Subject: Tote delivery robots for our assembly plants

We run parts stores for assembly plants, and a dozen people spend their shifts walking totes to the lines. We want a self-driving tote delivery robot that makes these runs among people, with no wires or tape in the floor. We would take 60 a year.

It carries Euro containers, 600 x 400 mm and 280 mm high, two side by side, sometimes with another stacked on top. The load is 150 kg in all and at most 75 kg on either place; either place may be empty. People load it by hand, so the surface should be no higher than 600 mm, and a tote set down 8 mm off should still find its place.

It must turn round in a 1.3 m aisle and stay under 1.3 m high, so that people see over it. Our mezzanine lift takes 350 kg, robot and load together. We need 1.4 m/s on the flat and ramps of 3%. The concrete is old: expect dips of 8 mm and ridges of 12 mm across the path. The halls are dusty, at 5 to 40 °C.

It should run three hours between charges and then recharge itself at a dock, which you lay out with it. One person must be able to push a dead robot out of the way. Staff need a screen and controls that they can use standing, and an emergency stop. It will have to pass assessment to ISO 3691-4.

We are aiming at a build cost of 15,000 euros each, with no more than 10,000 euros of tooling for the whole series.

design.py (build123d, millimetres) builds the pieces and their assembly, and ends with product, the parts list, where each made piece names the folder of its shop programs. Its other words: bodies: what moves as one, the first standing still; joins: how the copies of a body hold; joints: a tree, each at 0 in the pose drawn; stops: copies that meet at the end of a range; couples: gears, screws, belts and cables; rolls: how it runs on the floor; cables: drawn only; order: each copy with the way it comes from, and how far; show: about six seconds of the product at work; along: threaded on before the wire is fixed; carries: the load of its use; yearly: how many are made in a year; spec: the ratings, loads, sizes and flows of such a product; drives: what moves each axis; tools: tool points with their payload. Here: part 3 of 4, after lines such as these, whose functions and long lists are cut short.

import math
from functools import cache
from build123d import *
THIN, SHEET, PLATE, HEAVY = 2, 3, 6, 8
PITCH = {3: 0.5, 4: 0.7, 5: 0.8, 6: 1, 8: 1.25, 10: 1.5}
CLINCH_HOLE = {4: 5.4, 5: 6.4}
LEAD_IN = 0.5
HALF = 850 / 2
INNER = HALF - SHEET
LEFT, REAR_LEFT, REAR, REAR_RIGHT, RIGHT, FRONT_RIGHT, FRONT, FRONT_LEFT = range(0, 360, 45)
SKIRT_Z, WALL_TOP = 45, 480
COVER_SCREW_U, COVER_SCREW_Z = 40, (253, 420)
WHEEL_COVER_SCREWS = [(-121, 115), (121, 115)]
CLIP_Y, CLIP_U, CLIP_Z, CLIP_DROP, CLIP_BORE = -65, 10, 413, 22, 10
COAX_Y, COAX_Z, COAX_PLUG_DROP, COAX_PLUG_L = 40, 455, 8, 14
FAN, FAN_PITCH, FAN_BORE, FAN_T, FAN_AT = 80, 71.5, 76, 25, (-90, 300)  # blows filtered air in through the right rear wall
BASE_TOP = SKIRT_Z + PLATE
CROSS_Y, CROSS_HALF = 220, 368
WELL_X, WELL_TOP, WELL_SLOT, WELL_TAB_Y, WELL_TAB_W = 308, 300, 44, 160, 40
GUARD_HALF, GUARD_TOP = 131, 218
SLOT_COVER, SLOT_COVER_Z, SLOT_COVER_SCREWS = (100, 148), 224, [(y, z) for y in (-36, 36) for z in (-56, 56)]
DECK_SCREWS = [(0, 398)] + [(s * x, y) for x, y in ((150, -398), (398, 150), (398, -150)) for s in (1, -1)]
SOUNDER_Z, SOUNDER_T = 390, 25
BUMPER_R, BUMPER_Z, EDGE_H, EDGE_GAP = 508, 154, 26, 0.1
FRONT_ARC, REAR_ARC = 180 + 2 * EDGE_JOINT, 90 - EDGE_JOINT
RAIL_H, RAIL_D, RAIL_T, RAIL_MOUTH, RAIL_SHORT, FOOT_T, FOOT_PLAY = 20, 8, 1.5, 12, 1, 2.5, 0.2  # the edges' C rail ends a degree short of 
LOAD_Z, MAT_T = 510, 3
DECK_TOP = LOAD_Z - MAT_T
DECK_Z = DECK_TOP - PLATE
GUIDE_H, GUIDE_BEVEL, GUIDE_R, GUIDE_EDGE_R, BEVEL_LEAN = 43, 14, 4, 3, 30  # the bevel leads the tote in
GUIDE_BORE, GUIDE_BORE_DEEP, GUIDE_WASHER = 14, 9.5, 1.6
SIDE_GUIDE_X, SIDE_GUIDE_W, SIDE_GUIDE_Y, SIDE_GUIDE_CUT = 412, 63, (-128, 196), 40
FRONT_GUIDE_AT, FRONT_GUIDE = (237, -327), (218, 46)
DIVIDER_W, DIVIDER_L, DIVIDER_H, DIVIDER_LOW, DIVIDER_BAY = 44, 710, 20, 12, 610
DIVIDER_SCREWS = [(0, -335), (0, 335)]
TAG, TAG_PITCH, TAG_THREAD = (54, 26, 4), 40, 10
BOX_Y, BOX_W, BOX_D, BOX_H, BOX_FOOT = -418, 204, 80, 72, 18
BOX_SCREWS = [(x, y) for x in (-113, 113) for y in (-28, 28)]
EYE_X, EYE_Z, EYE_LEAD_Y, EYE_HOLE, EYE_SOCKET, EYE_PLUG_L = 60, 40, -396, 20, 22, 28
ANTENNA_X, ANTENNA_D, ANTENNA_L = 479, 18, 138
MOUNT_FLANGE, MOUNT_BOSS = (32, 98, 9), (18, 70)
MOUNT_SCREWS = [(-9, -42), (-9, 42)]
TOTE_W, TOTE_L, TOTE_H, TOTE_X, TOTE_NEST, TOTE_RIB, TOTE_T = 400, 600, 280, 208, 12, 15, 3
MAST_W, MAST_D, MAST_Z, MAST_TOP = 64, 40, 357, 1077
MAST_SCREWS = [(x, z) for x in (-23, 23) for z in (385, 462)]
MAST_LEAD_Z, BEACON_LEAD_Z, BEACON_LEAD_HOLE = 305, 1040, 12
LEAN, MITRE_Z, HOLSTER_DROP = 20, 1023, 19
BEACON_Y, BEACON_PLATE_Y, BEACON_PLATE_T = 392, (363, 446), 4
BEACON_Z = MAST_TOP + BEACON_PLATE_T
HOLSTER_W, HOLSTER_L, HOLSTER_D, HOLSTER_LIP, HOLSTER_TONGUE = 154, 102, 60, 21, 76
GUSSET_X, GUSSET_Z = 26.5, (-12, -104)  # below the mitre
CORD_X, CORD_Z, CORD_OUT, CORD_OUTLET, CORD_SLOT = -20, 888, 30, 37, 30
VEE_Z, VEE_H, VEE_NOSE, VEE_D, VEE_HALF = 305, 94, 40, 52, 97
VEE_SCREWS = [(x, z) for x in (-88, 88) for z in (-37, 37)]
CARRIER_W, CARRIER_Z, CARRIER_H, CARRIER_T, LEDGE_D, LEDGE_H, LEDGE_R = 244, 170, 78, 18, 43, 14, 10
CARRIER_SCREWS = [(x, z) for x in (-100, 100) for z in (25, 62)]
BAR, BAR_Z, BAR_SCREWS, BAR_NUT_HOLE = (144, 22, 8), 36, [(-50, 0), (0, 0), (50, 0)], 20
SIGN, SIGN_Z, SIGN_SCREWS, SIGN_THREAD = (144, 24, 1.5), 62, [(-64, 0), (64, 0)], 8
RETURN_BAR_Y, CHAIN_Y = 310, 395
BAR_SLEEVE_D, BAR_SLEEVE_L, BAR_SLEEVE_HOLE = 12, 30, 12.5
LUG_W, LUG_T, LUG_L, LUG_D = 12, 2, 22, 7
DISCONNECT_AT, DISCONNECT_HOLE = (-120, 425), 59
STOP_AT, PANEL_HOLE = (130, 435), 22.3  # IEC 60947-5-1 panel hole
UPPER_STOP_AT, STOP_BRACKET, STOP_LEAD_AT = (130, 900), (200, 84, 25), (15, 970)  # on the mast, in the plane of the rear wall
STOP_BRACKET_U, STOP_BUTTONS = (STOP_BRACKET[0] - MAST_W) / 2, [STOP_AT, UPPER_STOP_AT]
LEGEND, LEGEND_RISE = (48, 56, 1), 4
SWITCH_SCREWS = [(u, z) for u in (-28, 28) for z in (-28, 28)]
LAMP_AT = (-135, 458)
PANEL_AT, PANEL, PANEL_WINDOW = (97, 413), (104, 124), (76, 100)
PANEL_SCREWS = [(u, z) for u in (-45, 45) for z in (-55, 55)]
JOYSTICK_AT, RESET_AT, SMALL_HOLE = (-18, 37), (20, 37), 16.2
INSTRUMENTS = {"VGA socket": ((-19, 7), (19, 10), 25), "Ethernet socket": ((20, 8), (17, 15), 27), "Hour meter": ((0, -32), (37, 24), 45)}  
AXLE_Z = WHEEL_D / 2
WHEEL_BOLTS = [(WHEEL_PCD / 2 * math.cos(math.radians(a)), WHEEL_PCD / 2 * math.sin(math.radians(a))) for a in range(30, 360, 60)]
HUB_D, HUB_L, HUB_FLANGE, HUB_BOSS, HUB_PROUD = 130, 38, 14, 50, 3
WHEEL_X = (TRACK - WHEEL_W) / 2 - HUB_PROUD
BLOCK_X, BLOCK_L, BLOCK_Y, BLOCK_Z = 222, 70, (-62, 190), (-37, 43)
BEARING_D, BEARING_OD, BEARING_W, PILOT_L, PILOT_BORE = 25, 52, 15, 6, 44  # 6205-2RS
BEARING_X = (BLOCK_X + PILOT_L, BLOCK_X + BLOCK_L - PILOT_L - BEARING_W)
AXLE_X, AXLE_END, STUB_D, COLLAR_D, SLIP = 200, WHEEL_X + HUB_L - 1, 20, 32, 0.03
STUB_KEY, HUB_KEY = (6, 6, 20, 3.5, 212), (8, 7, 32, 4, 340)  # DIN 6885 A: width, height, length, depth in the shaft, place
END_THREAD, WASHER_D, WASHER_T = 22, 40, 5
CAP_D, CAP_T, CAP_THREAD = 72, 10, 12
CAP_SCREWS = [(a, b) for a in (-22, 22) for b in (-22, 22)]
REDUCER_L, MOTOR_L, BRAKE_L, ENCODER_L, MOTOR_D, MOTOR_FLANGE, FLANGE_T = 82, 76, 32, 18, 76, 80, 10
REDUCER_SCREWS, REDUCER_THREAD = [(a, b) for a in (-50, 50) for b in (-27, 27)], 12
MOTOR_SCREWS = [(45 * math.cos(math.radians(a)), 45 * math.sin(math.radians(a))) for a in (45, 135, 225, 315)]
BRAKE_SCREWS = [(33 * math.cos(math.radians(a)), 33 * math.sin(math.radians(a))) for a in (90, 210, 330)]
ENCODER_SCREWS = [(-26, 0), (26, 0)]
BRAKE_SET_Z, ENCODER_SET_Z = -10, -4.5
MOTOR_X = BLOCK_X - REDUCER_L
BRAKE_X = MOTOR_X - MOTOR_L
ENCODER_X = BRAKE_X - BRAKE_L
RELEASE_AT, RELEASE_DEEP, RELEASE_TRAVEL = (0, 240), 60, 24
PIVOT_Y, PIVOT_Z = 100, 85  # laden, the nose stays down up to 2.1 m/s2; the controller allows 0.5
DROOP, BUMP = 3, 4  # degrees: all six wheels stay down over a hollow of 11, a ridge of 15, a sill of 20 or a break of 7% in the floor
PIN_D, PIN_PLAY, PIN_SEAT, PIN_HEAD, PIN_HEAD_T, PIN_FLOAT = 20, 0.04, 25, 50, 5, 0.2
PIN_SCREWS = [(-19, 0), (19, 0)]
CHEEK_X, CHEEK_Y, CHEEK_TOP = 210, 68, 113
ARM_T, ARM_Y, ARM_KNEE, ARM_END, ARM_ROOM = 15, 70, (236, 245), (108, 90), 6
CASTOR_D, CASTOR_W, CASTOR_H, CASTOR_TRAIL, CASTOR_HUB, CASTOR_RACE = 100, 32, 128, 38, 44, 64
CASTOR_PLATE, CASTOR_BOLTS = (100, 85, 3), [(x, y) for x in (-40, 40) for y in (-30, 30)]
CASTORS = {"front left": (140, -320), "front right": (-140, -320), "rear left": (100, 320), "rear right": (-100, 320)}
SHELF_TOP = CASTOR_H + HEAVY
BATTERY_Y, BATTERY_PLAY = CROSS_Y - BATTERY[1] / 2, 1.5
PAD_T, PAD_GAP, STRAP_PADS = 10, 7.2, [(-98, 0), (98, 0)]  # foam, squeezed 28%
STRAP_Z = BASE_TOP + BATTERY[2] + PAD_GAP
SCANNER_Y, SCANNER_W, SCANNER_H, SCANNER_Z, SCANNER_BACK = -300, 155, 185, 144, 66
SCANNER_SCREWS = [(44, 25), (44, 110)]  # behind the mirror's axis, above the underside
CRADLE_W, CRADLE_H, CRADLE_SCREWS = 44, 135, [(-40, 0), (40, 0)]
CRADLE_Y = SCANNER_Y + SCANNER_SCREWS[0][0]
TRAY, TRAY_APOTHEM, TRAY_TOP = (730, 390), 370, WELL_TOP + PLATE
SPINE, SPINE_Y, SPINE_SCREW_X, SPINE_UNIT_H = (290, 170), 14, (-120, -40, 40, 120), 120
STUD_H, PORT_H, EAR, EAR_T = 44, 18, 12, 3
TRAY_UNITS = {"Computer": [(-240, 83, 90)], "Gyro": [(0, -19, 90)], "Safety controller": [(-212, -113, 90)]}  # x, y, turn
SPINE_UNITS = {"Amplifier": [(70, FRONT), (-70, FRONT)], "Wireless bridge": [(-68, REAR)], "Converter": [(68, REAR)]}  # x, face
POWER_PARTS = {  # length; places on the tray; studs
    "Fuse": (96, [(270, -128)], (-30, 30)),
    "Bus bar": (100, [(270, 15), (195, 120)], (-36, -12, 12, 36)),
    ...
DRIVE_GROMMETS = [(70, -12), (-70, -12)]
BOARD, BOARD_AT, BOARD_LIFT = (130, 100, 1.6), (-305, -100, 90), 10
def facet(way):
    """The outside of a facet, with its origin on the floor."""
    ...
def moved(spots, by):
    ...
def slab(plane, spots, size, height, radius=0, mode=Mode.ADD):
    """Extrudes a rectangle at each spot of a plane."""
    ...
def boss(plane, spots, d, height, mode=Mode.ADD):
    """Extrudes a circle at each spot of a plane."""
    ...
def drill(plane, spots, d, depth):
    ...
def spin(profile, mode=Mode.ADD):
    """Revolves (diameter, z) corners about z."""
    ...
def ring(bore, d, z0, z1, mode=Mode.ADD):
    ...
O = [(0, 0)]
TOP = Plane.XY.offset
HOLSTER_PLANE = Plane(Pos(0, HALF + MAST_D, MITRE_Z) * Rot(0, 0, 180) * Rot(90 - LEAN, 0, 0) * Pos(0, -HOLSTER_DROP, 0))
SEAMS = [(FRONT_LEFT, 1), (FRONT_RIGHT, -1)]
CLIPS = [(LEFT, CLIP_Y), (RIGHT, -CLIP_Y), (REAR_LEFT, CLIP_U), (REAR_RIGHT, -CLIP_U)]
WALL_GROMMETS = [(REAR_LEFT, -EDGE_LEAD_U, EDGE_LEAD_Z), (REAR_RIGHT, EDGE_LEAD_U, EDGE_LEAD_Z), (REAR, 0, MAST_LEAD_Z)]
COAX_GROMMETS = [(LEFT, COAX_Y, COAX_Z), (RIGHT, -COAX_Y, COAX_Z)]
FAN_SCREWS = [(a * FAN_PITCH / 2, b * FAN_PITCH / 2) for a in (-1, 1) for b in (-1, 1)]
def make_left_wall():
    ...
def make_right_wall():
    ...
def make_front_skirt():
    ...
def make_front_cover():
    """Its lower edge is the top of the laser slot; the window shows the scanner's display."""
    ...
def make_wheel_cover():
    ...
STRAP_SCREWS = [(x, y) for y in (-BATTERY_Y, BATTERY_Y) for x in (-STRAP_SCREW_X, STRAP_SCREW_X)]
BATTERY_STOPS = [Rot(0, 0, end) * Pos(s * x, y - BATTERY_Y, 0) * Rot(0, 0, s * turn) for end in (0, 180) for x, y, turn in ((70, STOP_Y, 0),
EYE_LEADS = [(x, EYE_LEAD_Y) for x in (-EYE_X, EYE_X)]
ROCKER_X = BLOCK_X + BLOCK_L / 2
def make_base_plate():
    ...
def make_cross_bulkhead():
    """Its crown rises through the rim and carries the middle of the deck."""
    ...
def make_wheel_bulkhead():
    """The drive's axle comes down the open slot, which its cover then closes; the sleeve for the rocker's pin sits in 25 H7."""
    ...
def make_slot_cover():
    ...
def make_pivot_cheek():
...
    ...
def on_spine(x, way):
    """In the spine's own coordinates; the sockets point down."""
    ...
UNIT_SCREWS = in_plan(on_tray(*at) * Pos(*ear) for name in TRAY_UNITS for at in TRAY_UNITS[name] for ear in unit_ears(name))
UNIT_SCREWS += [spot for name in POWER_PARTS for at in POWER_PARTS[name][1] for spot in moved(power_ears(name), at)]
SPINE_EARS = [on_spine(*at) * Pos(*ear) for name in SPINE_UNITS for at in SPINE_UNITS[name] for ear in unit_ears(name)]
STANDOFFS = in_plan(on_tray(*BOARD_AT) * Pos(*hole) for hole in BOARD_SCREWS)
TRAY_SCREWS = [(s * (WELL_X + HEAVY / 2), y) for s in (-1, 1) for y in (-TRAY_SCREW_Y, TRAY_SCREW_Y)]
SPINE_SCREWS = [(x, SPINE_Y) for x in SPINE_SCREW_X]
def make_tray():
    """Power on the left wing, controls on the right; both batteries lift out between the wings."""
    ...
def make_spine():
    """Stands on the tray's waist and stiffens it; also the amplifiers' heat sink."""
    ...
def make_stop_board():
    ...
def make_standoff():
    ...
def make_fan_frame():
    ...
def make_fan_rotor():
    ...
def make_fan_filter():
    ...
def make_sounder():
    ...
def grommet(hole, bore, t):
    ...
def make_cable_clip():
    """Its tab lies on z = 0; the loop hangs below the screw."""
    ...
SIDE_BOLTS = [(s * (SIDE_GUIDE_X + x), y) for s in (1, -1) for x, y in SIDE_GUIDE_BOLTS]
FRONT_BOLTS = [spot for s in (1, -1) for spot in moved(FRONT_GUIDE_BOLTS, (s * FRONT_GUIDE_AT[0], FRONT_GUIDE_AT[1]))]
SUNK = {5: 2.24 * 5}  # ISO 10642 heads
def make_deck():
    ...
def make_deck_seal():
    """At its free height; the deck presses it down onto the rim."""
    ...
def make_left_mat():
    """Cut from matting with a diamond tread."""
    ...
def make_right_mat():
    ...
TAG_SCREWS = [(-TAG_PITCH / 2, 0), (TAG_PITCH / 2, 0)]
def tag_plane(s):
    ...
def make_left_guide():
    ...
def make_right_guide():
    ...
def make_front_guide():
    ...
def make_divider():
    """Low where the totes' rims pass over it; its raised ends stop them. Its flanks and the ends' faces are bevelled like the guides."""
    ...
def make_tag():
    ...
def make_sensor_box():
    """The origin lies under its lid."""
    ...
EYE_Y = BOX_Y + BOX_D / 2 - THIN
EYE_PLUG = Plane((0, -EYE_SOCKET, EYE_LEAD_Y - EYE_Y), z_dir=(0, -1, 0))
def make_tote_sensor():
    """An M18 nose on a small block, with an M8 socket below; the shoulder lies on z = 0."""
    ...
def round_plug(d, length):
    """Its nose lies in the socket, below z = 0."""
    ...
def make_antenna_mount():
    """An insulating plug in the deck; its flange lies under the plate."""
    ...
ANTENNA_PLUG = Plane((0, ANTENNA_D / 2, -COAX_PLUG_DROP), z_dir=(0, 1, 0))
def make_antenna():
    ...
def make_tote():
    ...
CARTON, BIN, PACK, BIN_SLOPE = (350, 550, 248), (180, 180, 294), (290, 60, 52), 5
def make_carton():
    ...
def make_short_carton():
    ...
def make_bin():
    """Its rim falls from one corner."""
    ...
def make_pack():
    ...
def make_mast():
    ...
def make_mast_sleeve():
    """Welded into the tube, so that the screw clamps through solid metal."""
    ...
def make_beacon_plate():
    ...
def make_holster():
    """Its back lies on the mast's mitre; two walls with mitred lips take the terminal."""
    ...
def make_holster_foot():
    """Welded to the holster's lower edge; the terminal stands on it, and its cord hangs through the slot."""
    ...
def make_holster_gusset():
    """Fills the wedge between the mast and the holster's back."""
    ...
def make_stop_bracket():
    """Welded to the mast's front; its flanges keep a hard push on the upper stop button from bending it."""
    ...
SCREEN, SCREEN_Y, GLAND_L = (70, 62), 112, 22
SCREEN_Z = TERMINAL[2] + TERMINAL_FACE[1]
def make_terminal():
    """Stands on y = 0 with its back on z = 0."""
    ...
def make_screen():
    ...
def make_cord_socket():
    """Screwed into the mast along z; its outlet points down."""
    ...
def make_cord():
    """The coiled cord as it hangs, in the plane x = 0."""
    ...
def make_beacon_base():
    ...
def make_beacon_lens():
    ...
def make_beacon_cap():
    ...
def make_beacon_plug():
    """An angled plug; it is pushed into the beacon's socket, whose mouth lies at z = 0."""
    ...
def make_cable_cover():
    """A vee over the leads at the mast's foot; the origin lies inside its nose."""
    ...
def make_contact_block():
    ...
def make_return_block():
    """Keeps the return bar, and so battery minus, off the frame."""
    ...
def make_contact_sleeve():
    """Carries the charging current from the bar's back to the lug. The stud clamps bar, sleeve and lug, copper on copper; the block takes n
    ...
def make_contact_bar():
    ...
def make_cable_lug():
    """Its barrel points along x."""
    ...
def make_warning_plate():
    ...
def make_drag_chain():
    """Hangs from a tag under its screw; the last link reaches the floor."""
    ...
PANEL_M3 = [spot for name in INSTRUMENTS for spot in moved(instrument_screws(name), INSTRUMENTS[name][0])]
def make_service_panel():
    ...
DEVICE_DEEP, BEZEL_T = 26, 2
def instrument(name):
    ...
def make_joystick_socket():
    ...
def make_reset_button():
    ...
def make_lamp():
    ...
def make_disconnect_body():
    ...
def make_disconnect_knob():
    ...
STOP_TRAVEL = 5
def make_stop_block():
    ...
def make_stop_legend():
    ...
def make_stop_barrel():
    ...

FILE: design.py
def make_stop_head():
    with BuildPart() as head:
        spin([(0, -3), (16, -3), (16, 0), (12, 0), (12, 16 + STOP_TRAVEL + 0.5), (34, 16 + STOP_TRAVEL + 0.5), (34, 30), (40, 32), (40, 38), (34, 40), (26, 38), (0, 38)])
    return head.part


def make_release_body():
    """The cable's sheath starts at its tail, beside the lead of the switch that stops the drives while the handle is out."""
    stop = -RELEASE_TRAVEL - 10
    with BuildPart() as body:
        spin([(3, -RELEASE_DEEP), (16, -RELEASE_DEEP), (16, 0), (22, 0), (22, 3), (6.1, 3), (6.1, -6), (10.1, -6), (10.1, stop), (3, stop)])
    return body.part


def make_release_handle():
    """Pulled, and locked by a twist."""
    with BuildPart() as handle:
        spin([(0, -RELEASE_TRAVEL - 10), (10, -RELEASE_TRAVEL - 10), (10, -RELEASE_TRAVEL - 6), (6, -RELEASE_TRAVEL - 6), (6, 4), (12, 4), (12, 14), (0, 14)])
        slab(TOP(13), O, (14, 70), 9, 6)
    return handle.part


# Standard fasteners

HEADS = {"ISO4762": {3: 5.5, 4: 7, 5: 8.5, 6: 10, 8: 13, 10: 16}, "ISO7380": {3: 5.7, 4: 7.6, 5: 9.5, 6: 10.5, 8: 14, 10: 17.5}}
NUTS = {4: (7, 5), 5: (8, 6.2), 6: (10, 7), 8: (13, 9.2)}
WASHERS = {5: 1, 6: GUIDE_WASHER}
PANEL_NUTS = {16: 19, 18: 22, 22: 30}
PANEL_NUT_T = 5


def hexagon(plane, flats, height, mode=Mode.ADD):
    with BuildSketch(plane) as outline:
        RegularPolygon(flats / 2, 6, major_radius=False)
    extrude(outline.sketch, amount=height, mode=mode)


@cache
def fastener(name):
    standard, size = name.split()
    m, length = (*map(int, size[1:].split("x")), 0)[:2]
    with BuildPart() as part:
        if standard == "ISO10511":
            hexagon(Plane.XY, NUTS[m][0], 0.75 * NUTS[m][1])
            boss(Plane.XY, O, 0.93 * NUTS[m][0], NUTS[m][1])
            drill(TOP(NUTS[m][1]), O, m, NUTS[m][1])
        elif standard == "ISO7089":
            ring(1.06 * m, 2 * m, 0, WASHERS[m])
        elif standard == "ISO4026":
            spin([(0, -length), (0.76 * m, -length), (m, 0.12 * m - length), (m, 0), (0, 0)])
            hexagon(Plane.XY, m / 2, -0.4 * m, Mode.SUBTRACT)
        elif standard == "CLINCH":
            ring(m, CLINCH_HOLE[m], -0.9, 0)
            ring(m, {4: 7.9, 5: 8.7}[m], 0, 2)
        else:
            d = SUNK[m] if standard == "ISO10642" else HEADS[standard][m]
            head = {"ISO4762": [(m, 0), (d, 0), (d, 0.9 * m), (0.9 * d, m)], "ISO7380": [(m, 0), (d, 0), (d, 0.08 * m), (0.85 * d, 0.3 * m), (0.45 * d, 0.55 * m)], "ISO10642": [(m, (m - d) / 2), (d, 0)]}[standard]
            spin([(0, -length), (0.8 * m, -length), (m, 0.1 * m - length), *head, (0, head[-1][1])])
            hexagon(TOP(head[-1][1]), 0.8 * m if standard == "ISO4762" else 0.6 * m, -0.4 * m, Mode.SUBTRACT)
    return part.part


def panel_nut(m):
    with BuildPart() as nut:
        hexagon(Plane.XY, PANEL_NUTS[m], PANEL_NUT_T)
        drill(TOP(PANEL_NUT_T), O, m, PANEL_NUT_T)
    return nut.part


# Where the copies stand. Of most pairs, the first is the left or the front one

FLIP = Rot(180, 0, 0)
PAIR = [Location(), Rot(0, 0, 180)]


def each(places, spots, z=0, flip=False):
    return [place * Pos(u, v, z) * (FLIP if flip else Location()) for place in places for u, v in spots]


def level(z, spots=O, flip=False):
    return each([Location()], spots, z, flip)


def on_wall(way, spots=O, out=0, flip=False):
    return each([facet(way).location], spots, out, flip)


def on_axle(x, spots=O, flip=False):
    return each([side * Plane((x, 0, AXLE_Z), x_dir=(0, 1, 0), z_dir=(1, 0, 0)).location for side in PAIR], spots, 0, flip)


def on_pivot(x, spots=O, flip=False):
    return each([Plane((s * x, PIVOT_Y, PIVOT_Z), x_dir=(0, s, 0), z_dir=(s, 0, 0)).location for s in (1, -1)], spots, 0, flip)


def both_sides(spots):
    return [(s * x, y) for s in (1, -1) for x, y in spots]


def upright_plates(x):
    """A left and a right plate that stand fore and aft, with their inner faces at x."""
    return [Plane.YZ.offset(x).location, Plane.YZ.offset(-x - HEAVY).location]


def on_clips(out, flip=False):
    return [at for way, u in CLIPS for at in on_wall(way, [(u, CLIP_Z)], out, flip)]


def on_keyway(key, d):
    return [at * Plane((d / 2 - key[3], 0, 0), x_dir=(0, 0, 1), z_dir=(1, 0, 0)).location for at in on_axle(key[4])]


CROSS = [end * Pos(0, -CROSS_Y, 0) * Rot(90, 0, 0) for end in PAIR]
SLOT_COVERS = [side * Plane.YZ.offset(WELL_X - SHEET).location * Pos(0, SLOT_COVER_Z, 0) for side in PAIR]
STRIPS = [facet(way).location * Pos(s * COVER_SCREW_U, sum(COVER_SCREW_Z) / 2, -SHEET - PLATE) * Rot(0, 0, 90 - 90 * s) for way, s in SEAMS]
FAN_FACE, SOUNDER_AT = on_wall(REAR_RIGHT, [FAN_AT]), CROSS[0] * Pos(0, SOUNDER_Z, HEAVY)
SWIVELS = [Pos(x, y, CASTOR_H) for x, y in CASTORS.values()]
FORKS = [at * Rot(0, 0, -90) for at in SWIVELS]
SCANNER_AT = Pos(0, SCANNER_Y, SCANNER_Z)
GUIDES = [Pos(s * SIDE_GUIDE_X, 0, DECK_TOP) for s in (1, -1)]
TAGS = [at * tag_plane(s).location for at, s in zip(GUIDES, (1, -1))]
MOUNTS = [side * Pos(ANTENNA_X, 0, DECK_Z) for side in PAIR]
ANTENNAS = level(DECK_Z - MOUNT_FLANGE[2], both_sides([(ANTENNA_X, 0)]))
EYES = [Plane((x, EYE_Y, DECK_TOP + EYE_Z), x_dir=(-1, 0, 0), z_dir=(0, 1, 0)).location for x in (-EYE_X, EYE_X)]
PANEL_FACE = on_wall(REAR_LEFT, [PANEL_AT], SHEET)
CHARGE_BAR = on_wall(REAR, [(0, CARRIER_Z + BAR_Z)], CARRIER_T)
RETURN_BAR = [Pos(0, RETURN_BAR_Y, CASTOR_H - CARRIER_T) * Rot(0, 0, 90) * FLIP]
BARS = CHARGE_BAR + RETURN_BAR
BAR_SEATS = each(BARS, BAR_SCREWS[::2], -CARRIER_T, True)
LUGS = [at * Pos(0, 0, -BAR_SLEEVE_L) * Rot(0, 0, turn) * FLIP for at, turn in zip(BARS, (90, 180))]
STOPS = [at * Pos(0, PLATE / 2, BASE_TOP) * Rot(90, 0, 0) for at in BATTERY_STOPS]
STRAPS = [end * Pos(0, -BATTERY_Y, STRAP_Z) for end in PAIR]
SPINE_AT = Pos(0, SPINE_Y + HEAVY / 2, TRAY_TOP) * Rot(90, 0, 0)
TERMINAL_AT = HOLSTER_PLANE.location * Pos(0, SHEET - HOLSTER_L, SHEET)
TOTES = [Pos(-TOTE_X, 0, LOAD_Z), Pos(TOTE_X, 0, LOAD_Z), Pos(-TOTE_X, 0, LOAD_Z + TOTE_H - TOTE_NEST)]
TOTE_FLOOR = TOTE_NEST + TOTE_T
GUIDE_SEATS = level(DECK_TOP + GUIDE_H - GUIDE_BORE_DEEP, SIDE_BOLTS + FRONT_BOLTS)
DIVIDER_SEATS = level(DECK_TOP + DIVIDER_H - GUIDE_BORE_DEEP, DIVIDER_SCREWS)

PLACES = {
    "Left wall": level(0), "Right wall": level(0), "Front skirt": level(0), "Front cover": level(0),
    "Wheel cover": on_wall(LEFT) + on_wall(RIGHT),
    "Base plate": level(SKIRT_Z), "Cross bulkhead": CROSS, "Wheel bulkhead": upright_plates(WELL_X), "Pivot cheek": upright_plates(CHEEK_X),
    "Mudguard": level(GUARD_TOP - SHEET, both_sides([(INNER - GUARD_W / 2, 0)])), "Slot cover": SLOT_COVERS,
    "Front shelf": level(CASTOR_H), "Rear shelf": level(CASTOR_H), "Top rim": level(WALL_TOP - PLATE),
    "Deck boss": level(WALL_TOP, DECK_SCREWS), "Cover strip": STRIPS, "Mast doubler": on_wall(REAR, O, -SHEET - HEAVY),
    "Battery stop": STOPS, "Mast rib": [Pos(s * (MAST_W + PLATE) / 2 - PLATE / 2, 0, SHELF_TOP) * Plane.YZ.location for s in (1, -1)],
    "Bumper hoop": level(BUMPER_Z),
    **{name: [Pos(0, 0, BUMPER_Z) * Rot(0, 0, middle) for middle, _ in arcs] for name, arcs in (("Front rail", ARCS[:1]), ("Rear rail", ARCS[1:]), ("Front edge", ARCS[:1]), ("Rear edge", ARCS[1:]))},
    "Carrier block": level(AXLE_Z, [(BLOCK_X, 0), (-BLOCK_X - BLOCK_L, 0)]), "Castor arm": [Pos(0, 0, CASTOR_H), Pos(0, 0, CASTOR_H + ARM_T) * Rot(0, 180, 0)],
    "Bush": [on_pivot(x, flip=flip)[k] for k in (0, 1) for x, flip in ((BLOCK_X, True), (BLOCK_X + BLOCK_L, False))],
    "Axle": on_axle(AXLE_X), "Stub key": on_keyway(STUB_KEY, STUB_D), "Hub key": on_keyway(HUB_KEY, BEARING_D),
    "Inner ring": [on_axle(x)[k] for k in (0, 1) for x in BEARING_X], "Outer ring": [on_axle(x)[k] for k in (0, 1) for x in BEARING_X],
    "Seal cover": on_axle(BLOCK_X + BLOCK_L), "Shaft seal": on_axle(BLOCK_X + BLOCK_L + CAP_T - LEAD_IN, flip=True), "Seal sleeve": on_axle(WHEEL_X - SLEEVE_L),
    "Wheel hub": on_axle(WHEEL_X), "Tyre rim": on_axle(WHEEL_X), "Tyre": on_axle(WHEEL_X), "Hub washer": on_axle(WHEEL_X + HUB_L),
    "Reducer case": on_axle(BLOCK_X), "Reducer output": on_axle(BLOCK_X), "Reducer input": on_axle(BLOCK_X),
    "Motor stator": on_axle(MOTOR_X), "Motor rotor": on_axle(MOTOR_X), "Brake body": on_axle(BRAKE_X), "Brake disc": on_axle(BRAKE_X), "Brake lever": on_axle(BRAKE_X),
    "Encoder case": on_axle(ENCODER_X), "Encoder disc": on_axle(ENCODER_X),
    "Pivot pin": on_pivot(CHEEK_X), "Pivot sleeve": on_pivot(SHIM_X), "Pivot shim": on_pivot(SHIM_X),
    "Stop pad": level(BASE_TOP, both_sides([(ROCKER_X, PIVOT_Y - pad_reach(DROOP)), (ROCKER_X, PIVOT_Y + pad_reach(BUMP))])),
    "Castor plate": SWIVELS, "Castor fork": FORKS, "Castor wheel": [at * CASTOR_AXLE.location for at in FORKS], "Castor tread": [at * CASTOR_AXLE.location for at in FORKS],
    "Battery": [end * Pos(0, -BATTERY_Y, BASE_TOP) for end in PAIR], "Battery strap": STRAPS,
    "Battery pad": each(STRAPS, STRAP_PADS, (PAD_T - PAD_GAP) / 2, True),
    "Scanner": [SCANNER_AT], "Scanner window": [SCANNER_AT], "Scanner bracket": level(SHELF_TOP, [(0, CRADLE_Y)]),
    "Tray": level(WELL_TOP), "Spine": [SPINE_AT], "Stop board": [on_tray(*BOARD_AT) * Pos(0, 0, BOARD_LIFT)], "Standoff": level(TRAY_TOP, STANDOFFS),
    **{name: [on_tray(*at) for at in places] for name, places in TRAY_UNITS.items()},
    **{name: [SPINE_AT * on_spine(*at) for at in places] for name, places in SPINE_UNITS.items()},
    **{name: [on_tray(*at) for at in row[1]] for name, row in POWER_PARTS.items()},
    "Drive grommet": level(TRAY_TOP, DRIVE_GROMMETS), "Cable lug": LUGS,
    "Wall grommet": [at for way, u, z in WALL_GROMMETS for at in on_wall(way, [(u, z)])],
    "Small grommet": [at for way, u, z in COAX_GROMMETS for at in on_wall(way, [(u, z)])] + on_wall(REAR, [(0, BEACON_LEAD_Z), STOP_LEAD_AT], flip=True),
    "Deck grommet": level(WALL_TOP, EYE_LEADS) + level(DECK_TOP, EYE_LEADS),
    "Cable clip": [at * Rot(0, 180, 0) for at in on_clips(-SHEET)],
    "Fan frame": each(FAN_FACE, O, -SHEET - FAN_T), "Fan rotor": each(FAN_FACE, O, -SHEET - FAN_T), "Fan filter": FAN_FACE, "Sounder": [SOUNDER_AT],
    "Deck": level(DECK_Z), "Deck seal": level(WALL_TOP), "Left mat": level(DECK_TOP), "Right mat": level(DECK_TOP),
    "Left guide": GUIDES[:1], "Right guide": GUIDES[1:], "Front guide": level(DECK_TOP, [(s * FRONT_GUIDE_AT[0], FRONT_GUIDE_AT[1]) for s in (1, -1)]),
    "Divider": level(DECK_TOP), "Tag": TAGS, "Sensor box": level(DECK_TOP + BOX_H - THIN, [(0, BOX_Y)]),
    "Tote sensor": EYES, "Sensor nut": each(EYES, O, THIN), "Sensor plug": [at * EYE_PLUG.location for at in EYES],
    "Antenna mount": MOUNTS, "Antenna": ANTENNAS, "Antenna plug": [at * ANTENNA_PLUG.location for at in ANTENNAS],
    "Mast": level(MAST_Z, [(0, HALF + MAST_D / 2)]), "Beacon plate": level(MAST_TOP, [(0, BEACON_Y)]), "Holster": [HOLSTER_PLANE.location],
    "Holster foot": [HOLSTER_PLANE.location * Plane((0, -HOLSTER_L, 0), x_dir=(-1, 0, 0), z_dir=(0, 1, 0)).location],
    "Holster gusset": [Pos(s * GUSSET_X - SHEET / 2, HALF + MAST_D, MITRE_Z) * Plane.YZ.location for s in (1, -1)], "Mast sleeve": on_wall(REAR, MAST_SCREWS, SHEET),
    "Terminal": [TERMINAL_AT], "Screen": [TERMINAL_AT * Pos(0, SCREEN_Y, SCREEN_Z)],
    "Cord socket": on_wall(REAR, [(-CORD_X, CORD_Z)], MAST_D), "Cord": [Pos(CORD_X, 0, 0)],
    **{name: level(BEACON_Z + z, [(0, BEACON_Y)]) for name, z in (("Beacon base", 0), ("Beacon lens", 24), ("Beacon cap", 52), ("Beacon plug", -30))},
    "Cable cover": on_wall(REAR, [(0, VEE_Z)], VEE_D - THIN),
    "Contact block": on_wall(REAR, [(0, CARRIER_Z)]), "Return block": each(RETURN_BAR, O, -CARRIER_T), "Contact bar": BARS, "Contact sleeve": each(BARS, O, 0, True),
    "Warning plate": on_wall(REAR, [(0, CARRIER_Z + SIGN_Z)], CARRIER_T), "Drag chain": level(CASTOR_H, [(0, CHAIN_Y)]),
    "Service panel": on_wall(REAR_LEFT, [PANEL_AT]), **{name: each(PANEL_FACE, [row[0]]) for name, row in INSTRUMENTS.items()},
    "Joystick socket": each(PANEL_FACE, [JOYSTICK_AT]), "Reset button": each(PANEL_FACE, [RESET_AT]),
    "Socket nut": each(PANEL_FACE, [JOYSTICK_AT, RESET_AT], -SHEET, True) + on_wall(REAR_RIGHT, [RELEASE_AT], -SHEET, True),
    "Release body": on_wall(REAR_RIGHT, [RELEASE_AT]), "Release handle": on_wall(REAR_RIGHT, [RELEASE_AT]),
    "Lamp": on_wall(REAR_RIGHT, [LAMP_AT]), "Lamp nut": on_wall(REAR_RIGHT, [LAMP_AT], -SHEET, True) + level(MAST_TOP, [(0, BEACON_Y)], True),
    "Disconnect body": on_wall(REAR, [DISCONNECT_AT]), "Disconnect knob": on_wall(REAR, [DISCONNECT_AT]),
    "Stop block": on_wall(REAR, STOP_BUTTONS), "Stop legend": on_wall(REAR, STOP_BUTTONS), "Stop barrel": on_wall(REAR, STOP_BUTTONS, LEGEND[2]), "Stop head": on_wall(REAR, STOP_BUTTONS, LEGEND[2]),
    "Stop bracket": on_wall(REAR, [(STOP_BRACKET_U, UPPER_STOP_AT[1])], -SHEET),
    "Tote": TOTES, "Carton": each(TOTES[:2], O, TOTE_FLOOR), "Short carton": each(TOTES[2:], [(0, -BIN[1] / 2 - 20)], TOTE_FLOOR),
    "Bin": each(TOTES[2:], [((CARTON[0] - BIN[0]) / 2 + 5, (CARTON[1] - BIN[1]) / 2 - 35)], TOTE_FLOOR), "Pack": each(TOTES[1:2], [(16, -240)], TOTE_FLOOR + CARTON[2]),
}

FASTENERS = {
    "Cover screw": ("ISO7380 M5x10", [at for way, s in SEAMS for at in on_wall(way, [(s * COVER_SCREW_U, z) for z in COVER_SCREW_Z])]),
    "Wheel cover screw": ("ISO7380 M5x10", each(PLACES["Wheel cover"], WHEEL_COVER_SCREWS, SHEET)),
    "Wheel cover nut": ("CLINCH M5", each(PLACES["Wheel cover"], WHEEL_COVER_SCREWS, -SHEET, True)),
    "Panel screw": ("ISO7380 M4x10", each(PANEL_FACE, PANEL_SCREWS) + on_wall(REAR, moved(VEE_SCREWS, (0, VEE_Z)), THIN)),
    "Panel nut": ("CLINCH M4", each(PANEL_FACE, PANEL_SCREWS, -2 * SHEET, True) + on_wall(REAR, moved(VEE_SCREWS, (0, VEE_Z)), -SHEET, True)),
    "Clip screw": ("ISO7380 M8x16", on_clips(0)),
    "Clip nut": ("ISO10511 M8", on_clips(-SHEET - 2, True)),
    "Rail screw": ("ISO7380 M4x8", [Pos(0, 0, BUMPER_Z) * plane.offset(RAIL_T).location for plane in HOOP_SCREWS]),
    "Castor bolt": ("ISO4762 M8x25", each(SWIVELS[:2], CASTOR_BOLTS, HEAVY)),
    "Rear castor bolt": ("ISO4762 M8x30", each(SWIVELS[2:], CASTOR_BOLTS, ARM_T)),
    "Castor nut": ("ISO10511 M8", each(SWIVELS, CASTOR_BOLTS, -CASTOR_PLATE[2], True)),
    "Seal cover screw": ("ISO7380 M5x20", on_axle(BLOCK_X + BLOCK_L + CAP_T, CAP_SCREWS)),
    "Reducer screw": ("ISO4762 M6x20", on_axle(BLOCK_X - FLANGE_T, REDUCER_SCREWS, True)),
    "Clamp screw": ("ISO4762 M4x12", [at * CLAMP_SCREW.location for at in on_axle(BLOCK_X)]),
    "Motor screw": ("ISO4762 M5x16", on_axle(MOTOR_X - HEAVY, MOTOR_SCREWS, True)),
    "Brake screw": ("ISO4762 M4x40", on_axle(ENCODER_X, BRAKE_SCREWS, True)),
    "Encoder screw": ("ISO4762 M3x8", on_axle(ENCODER_X - 3, ENCODER_SCREWS, True)),
    "Brake set screw": ("ISO4026 M3x3", [at * set_screw_seat(BRAKE_SET_Z).location for at in on_axle(BRAKE_X)]),
    "Encoder set screw": ("ISO4026 M3x3", [at * set_screw_seat(ENCODER_SET_Z).location for at in on_axle(ENCODER_X)]),
    "Hub screw": ("ISO4762 M10x25", on_axle(WHEEL_X + HUB_L + WASHER_T)),
    "Wheel bolt": ("ISO4762 M8x20", on_axle(WHEEL_X + WEB_TOP, WHEEL_BOLTS)),
    "Arm bolt": ("ISO4762 M10x35", level(CASTOR_H + ARM_T, both_sides(ARM_HOLES))),
    "Pin screw": ("ISO4762 M5x12", on_pivot(CHEEK_X - PIN_HEAD_T, PIN_SCREWS, True)),
    "Slot cover screw": ("ISO4762 M6x12", each(SLOT_COVERS, SLOT_COVER_SCREWS, 0, True)),
    "Strap screw": ("ISO4762 M6x10", level(TRAY_TOP + SHEET, STRAP_SCREWS)),
    "Bracket screw": ("ISO7380 M6x12", level(SHELF_TOP + SHEET, moved(CRADLE_SCREWS, (0, CRADLE_Y)))),
    "Scanner screw": ("ISO4762 M6x12", [SCANNER_AT * Plane((s * (SCANNER_W / 2 + SHEET), y, z), z_dir=(s, 0, 0)).location for s in (1, -1) for y, z in SCANNER_SCREWS]),
    "Tray screw": ("ISO4762 M4x14", level(TRAY_TOP, TRAY_SCREWS)),
    "Unit screw": ("ISO4762 M4x10", level(TRAY_TOP + EAR_T, UNIT_SCREWS) + each([SPINE_AT * ear for ear in SPINE_EARS], O, EAR_T)),
    "Spine screw": ("ISO4762 M4x14", level(WELL_TOP, SPINE_SCREWS, True)),
    "Board screw": ("ISO4762 M3x6", level(TRAY_TOP + BOARD_LIFT + BOARD[2], STANDOFFS)),
    "Fan screw": ("ISO7380 M4x40", each(FAN_FACE, FAN_SCREWS, 3)),
    "Fan nut": ("ISO10511 M4", each(FAN_FACE, FAN_SCREWS, -SHEET - FAN_T, True)),
    "Sounder screw": ("ISO4762 M4x10", each([SOUNDER_AT], FAN_SCREWS, 3)),
    "Deck screw": ("ISO7380 M6x16", level(DECK_TOP, DECK_SCREWS)),
    "Guide washer": ("ISO7089 M6", GUIDE_SEATS + DIVIDER_SEATS),
    "Guide bolt": ("ISO4762 M6x50", each(GUIDE_SEATS, O, GUIDE_WASHER)),
    "Guide nut": ("ISO10511 M6", level(DECK_Z, SIDE_BOLTS + FRONT_BOLTS, True)),
    "Divider screw": ("ISO4762 M6x20", each(DIVIDER_SEATS, O, GUIDE_WASHER)),
    "Tag screw": ("ISO7380 M4x12", each(TAGS, TAG_SCREWS, TAG[2])),
    "Box screw": ("ISO7380 M4x8", level(DECK_TOP + THIN, moved(BOX_SCREWS, (0, BOX_Y)))),
    "Mount screw": ("ISO7380 M4x14", each(MOUNTS, MOUNT_SCREWS, -MOUNT_FLANGE[2], True)),
    "Mast screw": ("ISO4762 M6x50", on_wall(REAR, MAST_SCREWS, MAST_D)),
    "Block screw": ("ISO7380 M4x12", on_wall(REAR, moved(CARRIER_SCREWS, (0, CARRIER_Z)), -SHEET, True)),
    "Charge bar screw": ("ISO10642 M5x35", each(CHARGE_BAR, BAR_SCREWS[::2], BAR[2])),
    "Charge stud": ("ISO10642 M5x50", each(BARS, O, BAR[2])),
    "Return bar screw": ("ISO10642 M5x35", each(RETURN_BAR, BAR_SCREWS[::2], BAR[2])),
    "Return block screw": ("ISO7380 M4x16", level(SHELF_TOP, RETURN_SHELF_SCREWS)),
    "Bar washer": ("ISO7089 M5", BAR_SEATS),
    "Bar nut": ("ISO10511 M5", each(BAR_SEATS, O, WASHERS[5])),
    "Lug washer": ("ISO7089 M5", each(LUGS, O, LUG_T)),
    "Lug nut": ("ISO10511 M5", each(LUGS, O, LUG_T + WASHERS[5])),
    "Plate screw": ("ISO7380 M3x8", each(PLACES["Warning plate"], SIGN_SCREWS, SIGN[2])),
    "Chain screw": ("ISO7380 M5x10", level(CASTOR_H - 1.5, [(0, CHAIN_Y)], True)),

    "Instrument screw": ("ISO7380 M3x6", each(PANEL_FACE, PANEL_M3, BEZEL_T)),
    "Switch screw": ("ISO7380 M4x12", on_wall(REAR, moved(SWITCH_SCREWS, DISCONNECT_AT) + moved(SWITCH_SCREWS, STOP_AT) + moved(SWITCH_SCREWS, UPPER_STOP_AT))),
}
PLACES |= {name: places for name, (_, places) in FASTENERS.items()}


def placed(name, piece=None):
    piece = piece or fastener(FASTENERS[name][0])
    return [place * piece for place in PLACES[name]]


if __name__ == "__main__":
    assembly = Compound(children=[
        *placed("Left wall", make_left_wall()),  # Left wall
        *placed("Right wall", make_right_wall()),  # Right wall
        *placed("Front skirt", make_front_skirt()),  # Front skirt
        *placed("Front cover", make_front_cover()),  # Front cover
        *placed("Wheel cover", make_wheel_cover()),  # Wheel cover
        *placed("Base plate", make_base_plate()),  # Base plate
        *placed("Cross bulkhead", make_cross_bulkhead()),  # Cross bulkhead
        *placed("Wheel bulkhead", make_wheel_bulkhead()),  # Wheel bulkhead
        *placed("Pivot cheek", make_pivot_cheek()),  # Pivot cheek
        *placed("Mudguard", make_mudguard()),  # Mudguard
        *placed("Slot cover", make_slot_cover()),  # Slot cover
        *placed("Front shelf", make_front_shelf()),  # Front shelf
        *placed("Rear shelf", make_rear_shelf()),  # Rear shelf
        *placed("Top rim", make_top_rim()),  # Top rim
        *placed("Deck boss", make_deck_boss()),  # Deck boss
        *placed("Cover strip", make_cover_strip()),  # Cover strip
        *placed("Mast doubler", make_mast_doubler()),  # Mast doubler
        *placed("Mast rib", make_mast_rib()),  # Mast rib
        *placed("Battery stop", make_battery_stop()),  # Battery stop
        *placed("Bumper hoop", make_bumper_hoop()),  # Bumper hoop
        *placed("Front rail", edge_rail(FRONT_ARC)),  # Front rail
        *placed("Rear rail", edge_rail(REAR_ARC)),  # Rear rail
        *placed("Front edge", make_front_edge()),  # Front edge
        *placed("Rear edge", make_rear_edge()),  # Rear edge
        *placed("Carrier block", make_carrier_block()),  # Carrier block
        *placed("Castor arm", make_castor_arm()),  # Castor arm
        *placed("Bush", make_bush()),  # Bush
        *placed("Axle", make_axle()),  # Axle
        *placed("Stub key", parallel_key(STUB_KEY)),  # Stub key
        *placed("Hub key", parallel_key(HUB_KEY)),  # Hub key
        *placed("Inner ring", make_inner_ring()),  # Inner ring
        *placed("Outer ring", make_outer_ring()),  # Outer ring
        *placed("Seal cover", make_seal_cover()),  # Seal cover
        *placed("Shaft seal", make_shaft_seal()),  # Shaft seal
        *placed("Seal sleeve", make_seal_sleeve()),  # Seal sleeve
        *placed("Wheel hub", make_wheel_hub()),  # Wheel hub
        *placed("Tyre rim", make_tyre_rim()),  # Tyre rim
        *placed("Tyre", make_tyre()),  # Tyre
        *placed("Hub washer", make_hub_washer()),  # Hub washer
        *placed("Reducer case", make_reducer_case()),  # Reducer case
        *placed("Reducer output", make_reducer_output()),  # Reducer output
        *placed("Reducer input", make_reducer_input()),  # Reducer input
        *placed("Motor stator", make_motor_stator()),  # Motor stator
        *placed("Motor rotor", make_motor_rotor()),  # Motor rotor
        *placed("Brake body", make_brake_body()),  # Brake body
        *placed("Brake disc", make_brake_disc()),  # Brake disc
        *placed("Brake lever", make_brake_lever()),  # Brake lever
        *placed("Encoder case", make_encoder_case()),  # Encoder case
        *placed("Encoder disc", make_encoder_disc()),  # Encoder disc
        *placed("Pivot pin", make_pivot_pin()),  # Pivot pin
        *placed("Pivot sleeve", make_pivot_sleeve()),  # Pivot sleeve
        *placed("Pivot shim", make_pivot_shim()),  # Pivot shim
        *placed("Stop pad", make_stop_pad()),  # Stop pad
        *placed("Castor plate", make_castor_plate()),  # Castor plate
        *placed("Castor fork", make_castor_fork()),  # Castor fork
        *placed("Castor wheel", make_castor_wheel()),  # Castor wheel
        *placed("Castor tread", make_castor_tread()),  # Castor tread
        *placed("Battery", make_battery()),  # Battery
        *placed("Battery strap", make_battery_strap()),  # Battery strap
        *placed("Battery pad", make_battery_pad()),  # Battery pad
        *placed("Scanner", make_scanner()),  # Scanner
        *placed("Scanner window", make_scanner_window()),  # Scanner window
        *placed("Scanner bracket", make_scanner_bracket()),  # Scanner bracket
        *placed("Tray", make_tray()),  # Tray
        *placed("Spine", make_spine()),  # Spine
        *placed("Stop board", make_stop_board()),  # Stop board
        *placed("Standoff", make_standoff()),  # Standoff
        *placed("Amplifier", cased_unit("Amplifier", fins=9)),  # Amplifier
        *placed("Computer", cased_unit("Computer", fins=18)),  # Computer
        *placed("Wireless bridge", cased_unit("Wireless bridge")),  # Wireless bridge
        *placed("Converter", cased_unit("Converter", fins=5)),  # Converter
        *placed("Gyro", cased_unit("Gyro")),  # Gyro
        *placed("Safety controller", make_safety_controller()),  # Safety controller
        *placed("Fuse", power_part("Fuse", 36, 32)),  # Fuse
        *placed("Bus bar", power_part("Bus bar", 26, 32)),  # Bus bar
        *placed("Contactor", power_part("Contactor", 46, 38)),  # Contactor
        *placed("Precharge resistor", power_part("Precharge resistor", 26, 32)),  # Precharge resistor
        *placed("Charge diode", power_part("Charge diode", 46, 38)),  # Charge diode
        *placed("Control fuse", power_part("Control fuse", 26, 32)),  # Control fuse
        *placed("Drive grommet", grommet(40, 32, PLATE)),  # Drive grommet
        *placed("Wall grommet", grommet(20, 13, SHEET)),  # Wall grommet
        *placed("Small grommet", grommet(12, 5, SHEET)),  # Small grommet
        *placed("Deck grommet", grommet(EYE_HOLE, 13, PLATE)),  # Deck grommet
        *placed("Cable clip", make_cable_clip()),  # Cable clip
        *placed("Fan frame", make_fan_frame()),  # Fan frame
        *placed("Fan rotor", make_fan_rotor()),  # Fan rotor
        *placed("Fan filter", make_fan_filter()),  # Fan filter
        *placed("Sounder", make_sounder()),  # Sounder
        *placed("Deck", make_deck()),  # Deck
        *placed("Deck seal", make_deck_seal()),  # Deck seal
        *placed("Left mat", make_left_mat()),  # Left mat
        *placed("Right mat", make_right_mat()),  # Right mat
        *placed("Left guide", make_left_guide()),  # Left guide
        *placed("Right guide", make_right_guide()),  # Right guide
        *placed("Front guide", make_front_guide()),  # Front guide
        *placed("Divider", make_divider()),  # Divider
        *placed("Tag", make_tag()),  # Tag
        *placed("Sensor box", make_sensor_box()),  # Sensor box
        *placed("Tote sensor", make_tote_sensor()),  # Tote sensor
        *placed("Sensor nut", panel_nut(18)),  # Sensor nut
        *placed("Sensor plug", round_plug(10, EYE_PLUG_L)),  # Sensor plug
        *placed("Antenna mount", make_antenna_mount()),  # Antenna mount
        *placed("Antenna", make_antenna()),  # Antenna
        *placed("Antenna plug", round_plug(9, COAX_PLUG_L)),  # Antenna plug
        *placed("Mast", make_mast()),  # Mast
        *placed("Mast sleeve", make_mast_sleeve()),  # Mast sleeve
        *placed("Beacon plate", make_beacon_plate()),  # Beacon plate
        *placed("Holster", make_holster()),  # Holster
        *placed("Holster foot", make_holster_foot()),  # Holster foot
        *placed("Holster gusset", make_holster_gusset()),  # Holster gusset
        *placed("Stop bracket", make_stop_bracket()),  # Stop bracket
        *placed("Terminal", make_terminal()),  # Terminal
        *placed("Screen", make_screen()),  # Screen
        *placed("Cord socket", make_cord_socket()),  # Cord socket
        *placed("Cord", make_cord()),  # Cord
        *placed("Beacon base", make_beacon_base()),  # Beacon base
        *placed("Beacon lens", make_beacon_lens()),  # Beacon lens
        *placed("Beacon cap", make_beacon_cap()),  # Beacon cap
        *placed("Beacon plug", make_beacon_plug()),  # Beacon plug
        *placed("Cable cover", make_cable_cover()),  # Cable cover
        *placed("Contact block", make_contact_block()),  # Contact block
        *placed("Contact bar", make_contact_bar()),  # Contact bar
        *placed("Return block", make_return_block()),  # Return block
        *placed("Contact sleeve", make_contact_sleeve()),  # Contact sleeve
        *placed("Cable lug", make_cable_lug()),  # Cable lug
        *placed("Warning plate", make_warning_plate()),  # Warning plate
        *placed("Drag chain", make_drag_chain()),  # Drag chain
        *placed("Service panel", make_service_panel()),  # Service panel
        *placed("VGA socket", instrument("VGA socket")),  # VGA socket
        *placed("Ethernet socket", instrument("Ethernet socket")),  # Ethernet socket
        *placed("Hour meter", instrument("Hour meter")),  # Hour meter
        *placed("Joystick socket", make_joystick_socket()),  # Joystick socket
        *placed("Reset button", make_reset_button()),  # Reset button
        *placed("Socket nut", panel_nut(16)),  # Socket nut
        *placed("Lamp", make_lamp()),  # Lamp
        *placed("Lamp nut", panel_nut(22)),  # Lamp nut
        *placed("Disconnect body", make_disconnect_body()),  # Disconnect body
        *placed("Disconnect knob", make_disconnect_knob()),  # Disconnect knob
        *placed("Stop block", make_stop_block()),  # Stop block
        *placed("Stop legend", make_stop_legend()),  # Stop legend
        *placed("Stop barrel", make_stop_barrel()),  # Stop barrel
        *placed("Stop head", make_stop_head()),  # Stop head
        *placed("Release body", make_release_body()),  # Release body
        *placed("Release handle", make_release_handle()),  # Release handle
        *placed("Tote", make_tote()),  # Tote
        *placed("Carton", make_carton()),  # Carton
        *placed("Short carton", make_short_carton()),  # Short carton
        *placed("Bin", make_bin()),  # Bin
        *placed("Pack", make_pack()),  # Pack
        *placed("Cover screw"),  # Cover screw
        *placed("Wheel cover screw"),  # Wheel cover screw
        *placed("Wheel cover nut"),  # Wheel cover nut
        *placed("Panel screw"),  # Panel screw
        *placed("Panel nut"),  # Panel nut
        *placed("Clip screw"),  # Clip screw
        *placed("Clip nut"),  # Clip nut
        *placed("Rail screw"),  # Rail screw
        *placed("Castor bolt"),  # Castor bolt
        *placed("Rear castor bolt"),  # Rear castor bolt
        *placed("Castor nut"),  # Castor nut
        *placed("Seal cover screw"),  # Seal cover screw
        *placed("Reducer screw"),  # Reducer screw
        *placed("Clamp screw"),  # Clamp screw
        *placed("Motor screw"),  # Motor screw
        *placed("Brake screw"),  # Brake screw
        *placed("Encoder screw"),  # Encoder screw
        *placed("Brake set screw"),  # Brake set screw
        *placed("Encoder set screw"),  # Encoder set screw
        *placed("Hub screw"),  # Hub screw
        *placed("Wheel bolt"),  # Wheel bolt
        *placed("Arm bolt"),  # Arm bolt
        *placed("Pin screw"),  # Pin screw
        *placed("Slot cover screw"),  # Slot cover screw
        *placed("Strap screw"),  # Strap screw
        *placed("Bracket screw"),  # Bracket screw
        *placed("Scanner screw"),  # Scanner screw
        *placed("Tray screw"),  # Tray screw
        *placed("Unit screw"),  # Unit screw
        *placed("Spine screw"),  # Spine screw
        *placed("Board screw"),  # Board screw
        *placed("Fan screw"),  # Fan screw
        *placed("Fan nut"),  # Fan nut
        *placed("Sounder screw"),  # Sounder screw
        *placed("Deck screw"),  # Deck screw
        *placed("Guide washer"),  # Guide washer
        *placed("Guide bolt"),  # Guide bolt
        *placed("Guide nut"),  # Guide nut
        *placed("Divider screw"),  # Divider screw
        *placed("Tag screw"),  # Tag screw
        *placed("Box screw"),  # Box screw
        *placed("Mount screw"),  # Mount screw
        *placed("Mast screw"),  # Mast screw
        *placed("Block screw"),  # Block screw
        *placed("Charge bar screw"),  # Charge bar screw
        *placed("Charge stud"),  # Charge stud
        *placed("Return bar screw"),  # Return bar screw
        *placed("Return block screw"),  # Return block screw
        *placed("Bar washer"),  # Bar washer
        *placed("Bar nut"),  # Bar nut
        *placed("Lug washer"),  # Lug washer
        *placed("Lug nut"),  # Lug nut
        *placed("Plate screw"),  # Plate screw
        *placed("Chain screw"),  # Chain screw
        *placed("Instrument screw"),  # Instrument screw
        *placed("Switch screw"),  # Switch screw
    ])


# What each piece is

YELLOW, BLUE, RED = "#f4d414 paint", "#2c3cc8 plastic", "#c8201c plastic"
SHEET_ALLOY = "aluminium 5052-H32"
WELDED = ["Base plate", "Cross bulkhead", "Wheel bulkhead", "Pivot cheek", "Mudguard", "Battery stop", "Front shelf", "Rear shelf", "Left wall", "Right wall", "Front skirt", "Cover strip", "Mast doubler", "Mast rib", "Top rim"]


def made(material, finish, *names):
    return {name: {"folder": name.lower().replace(" ", "_"), "material": material, "finish": finish} for name in names}


def bought(label, parts, **more):
    """parts: the pieces of one unit, each with its finish, material and grams."""
    return {name: {"bought": label, "finish": finish, "material": material, "grams": grams, **more} for name, (finish, material, grams) in parts.items()}


def thread(m, spots, z0, z1, male=False, pitch=None):
    return [{"male": male, "d": m, "pitch": pitch or PITCH[m], "from": [x, y, z0], "to": [x, y, z1]} for x, y in spots]


def cross_thread(m, plane, z0, z1):
    return [{"male": False, "d": m, "pitch": PITCH[m], "from": list(plane.offset(z0).origin), "to": list(plane.offset(z1).origin)}]


def steel(grams):
    return "steel", "steel C45", grams


def zinc(grams):
    return "zinc steel", "mild steel S235", grams


def alloy(grams, finish="aluminium"):
    return finish, "aluminium 6061-T6", grams


def plastic(grams, finish="black plastic"):
    return finish, "ABS", grams


def rubber(grams, finish="black rubber"):
    return finish, "rubber", grams


PIECES = {
    **made(SHEET_ALLOY, YELLOW, *WELDED, "Front cover", "Wheel cover", "Deck", "Sensor box", "Cable cover", "Service panel", "Holster", "Holster foot", "Holster gusset", "Beacon plate", "Stop bracket"),
    **made(SHEET_ALLOY, "aluminium", "Castor arm", "Slot cover", "Battery strap", "Scanner bracket", "Tray", "Spine"),
    **made("aluminium 6061-T6", YELLOW, "Deck boss", "Mast", "Mast sleeve"),
    **made("aluminium 6063-T6", YELLOW, "Bumper hoop"),
    **made("aluminium 6061-T6", "aluminium", "Carrier block", "Seal cover"),
    **made("aluminium 7075-T6", "aluminium", "Wheel hub"),
    **made("steel C45", "blackened steel", "Axle", "Pivot pin", "Pivot sleeve"),
    **made("steel C45", "steel", "Seal sleeve"),
    **made("mild steel S235", "zinc steel", "Hub washer"),
    **made("rubber", "black rubber", "Left mat", "Right mat", "Stop pad"),
    **made("HDPE", "white plastic", "Left guide", "Right guide", "Front guide", "Divider", "Antenna mount", "Contact block", "Return block"),
    **made("copper", "copper", "Contact bar", "Contact sleeve"),
    **made("acrylic", RED, "Warning plate"),
    **made("FR4", "green plastic", "Stop board"),
    **{name: {"bought": standard, "finish": "zinc steel"} for name, (standard, _) in FASTENERS.items()},
    "Inner ring": {"bought": "BEARING 6205"}, "Outer ring": {"bought": "BEARING 6205"},
    **bought("pressure-sensitive safety edge 26 x 40, EPDM, 8k2, front", {"Front edge": rubber(1300)}),
    **bought("pressure-sensitive safety edge 26 x 40, EPDM, 8k2, rear", {"Rear edge": rubber(330)}),
    **bought("aluminium C rail 20 x 8 for safety edges, rolled, front", {"Front rail": alloy(320)}),
    **bought("aluminium C rail 20 x 8 for safety edges, rolled, rear", {"Rear rail": alloy(75)}),
    **bought("closed-cell sealing strip 12 x 29, self-adhesive", {"Deck seal": ("black rubber", "foam", 110)}),
    **bought("closed-cell pad 50 x 22 x 10, self-adhesive", {"Battery pad": ("black rubber", "foam", 2)}),
    **bought("flanged composite bush 20 x 23 x 21.5, flange 30", {"Bush": steel(21)}),
    **bought("shim ring 25 x 35 x 1.5, steel, DIN 988", {"Pivot shim": ("steel", "steel strip, cold rolled", 5.5)}),
    **bought("parallel key DIN 6885 A 6 x 6 x 20", {"Stub key": steel(5)}),
    **bought("parallel key DIN 6885 A 8 x 7 x 32", {"Hub key": steel(13)}),
    **bought("rotary shaft seal 30 x 47 x 7, type A, NBR", {"Shaft seal": rubber(14)}),
    **bought("bolt-on drive wheel 200 x 50, polyurethane on a steel rim, 500 kg", {"Tyre rim": zinc(1720), "Tyre": ("dark grey plastic", "TPU", 660)}),
    **bought("planetary reducer 20:1, size 80, hollow shaft 20, 60 N m", {"Reducer case": alloy(1500), "Reducer output": steel(750), "Reducer input": steel(150)}),
    **bought("brushless servo motor 24 V 400 W, 1.27 N m, 3000 rpm, flange 80", {"Motor stator": alloy(1750, "black paint"), "Motor rotor": steel(650)}),
    **bought("spring-applied brake 24 V 11 W, 2 N m, with hand release", {"Brake body": steel(780), "Brake disc": steel(70), "Brake lever": zinc(55)}),
    **bought("Bowden control M16 with twist-lock T handle and switch 24 V 1 A, stroke 24", {"Release body": zinc(80), "Release handle": plastic(25, RED)}),
    **bought("incremental encoder 5 V, 500 lines, with U V W commutation tracks, bore 10", {"Encoder case": plastic(30), "Encoder disc": alloy(8)}),
    **bought("swivel castor, top plate 100 x 85, wheel 100 x 32 polyurethane, 150 kg", {"Castor plate": zinc(295), "Castor fork": zinc(304), "Castor wheel": alloy(110), "Castor tread": ("black plastic", "TPU", 110)}),
    **bought("sealed lead battery 12 V 80 Ah, AGM for charging at 0.5 C, 260 x 168 x 211, with handles", {"Battery": plastic(25000, "dark grey plastic")}),
    **bought("safety laser scanner 180 degrees, PL d, two safety outputs, 24 V 20 W", {"Scanner": alloy(4400, "#2858a8 paint"), "Scanner window": ("black plastic", "PC", 100)}),
    **bought("servo amplifier 24 V, 25 A continuous, 50 A peak, logic supply of its own, safe torque off", {"Amplifier": alloy(520, "black paint")}),
    **bought("safety controller PL e, 24 V 4 W, with 8k2 edge and encoder inputs, outputs 2 A", {"Safety controller": plastic(420, "yellow plastic")}),
    **bought("fanless computer 12 V 30 W", {"Computer": alloy(1600, "dark grey paint")}),
    **bought("wireless Ethernet bridge 12 V 5 W, two antennas", {"Wireless bridge": plastic(220, "grey plastic")}),
    **bought("DC converter 24 V in, 12 V 60 W and 24 V 30 W out, fused, cuts out under 21 V", {"Converter": alloy(180)}),
    **bought("rate gyro 5 V 0.3 W", {"Gyro": alloy(40, "black paint")}),
    **bought("bolt-down fuse 60 A 32 V in its holder", {"Fuse": plastic(140)}),
    **bought("bus bar 150 A, four studs", {"Bus bar": plastic(130)}),
    **bought("DC contactor 100 A, coil 24 V 8 W, with mirror contact", {"Contactor": plastic(380)}),
    **bought("wirewound resistor 10 ohm 50 W on a stud base", {"Precharge resistor": plastic(70)}),
    **bought("ideal diode 60 A 40 V, 3 W loss, with a contact that signals the charger", {"Charge diode": alloy(220, "black paint")}),
    **bought("bolt-down fuse 10 A 32 V in its holder", {"Control fuse": plastic(60)}),
    **bought("hexagon standoff M3 x 10, male and female", {"Standoff": ("brass", "brass C360", 2)}),
    **bought("rubber grommet, hole 40, bore 32, panel 6", {"Drive grommet": rubber(7)}, flexible=True),
    **bought("rubber grommet, hole 20, bore 13, panel 3", {"Wall grommet": rubber(2)}, flexible=True),
    **bought("rubber grommet, hole 12, bore 5, panel 3", {"Small grommet": rubber(1)}, flexible=True),
    **bought("rubber grommet, hole 20, bore 13, panel 6", {"Deck grommet": rubber(2)}, flexible=True),
    **bought("nylon cable clip 10, for M8", {"Cable clip": plastic(4)}),
    **bought("fan 80 x 25, 24 V 2 W", {"Fan frame": plastic(55), "Fan rotor": plastic(30)}),
    **bought("fan filter with guard, 80", {"Fan filter": plastic(20)}),
    **bought("sounder 24 V 1 W", {"Sounder": plastic(90)}),
    **bought("RFID tag 54 x 26", {"Tag": plastic(8)}),
    **bought("diffuse photo sensor M18, 24 V 0.6 W", {"Tote sensor": plastic(25)}),
    **bought("panel nut M18 x 1", {"Sensor nut": plastic(1)}),
    **bought("rod antenna 2.4 GHz, stud M6", {"Antenna": plastic(45)}),
    **bought("keyed plug M8, 3 poles", {"Sensor plug": plastic(6)}),
    **bought("coaxial plug SMA", {"Antenna plug": plastic(4)}),
    **bought("hand terminal with colour screen, 12 V 4 W", {"Terminal": plastic(620), "Screen": ("#8c98a0 plastic", "PC", 10)}),
    **bought("coiled cord, 8 cores, with angled socket M10 x 1", {"Cord socket": plastic(25), "Cord": rubber(90)}),
    **bought("LED beacon 48, 24 V 2 W, stud M22", {"Beacon base": plastic(70), "Beacon lens": ("white plastic", "PC", 14), "Beacon cap": plastic(12)}),
    **bought("angled plug, 4 poles", {"Beacon plug": plastic(12, "yellow plastic")}),
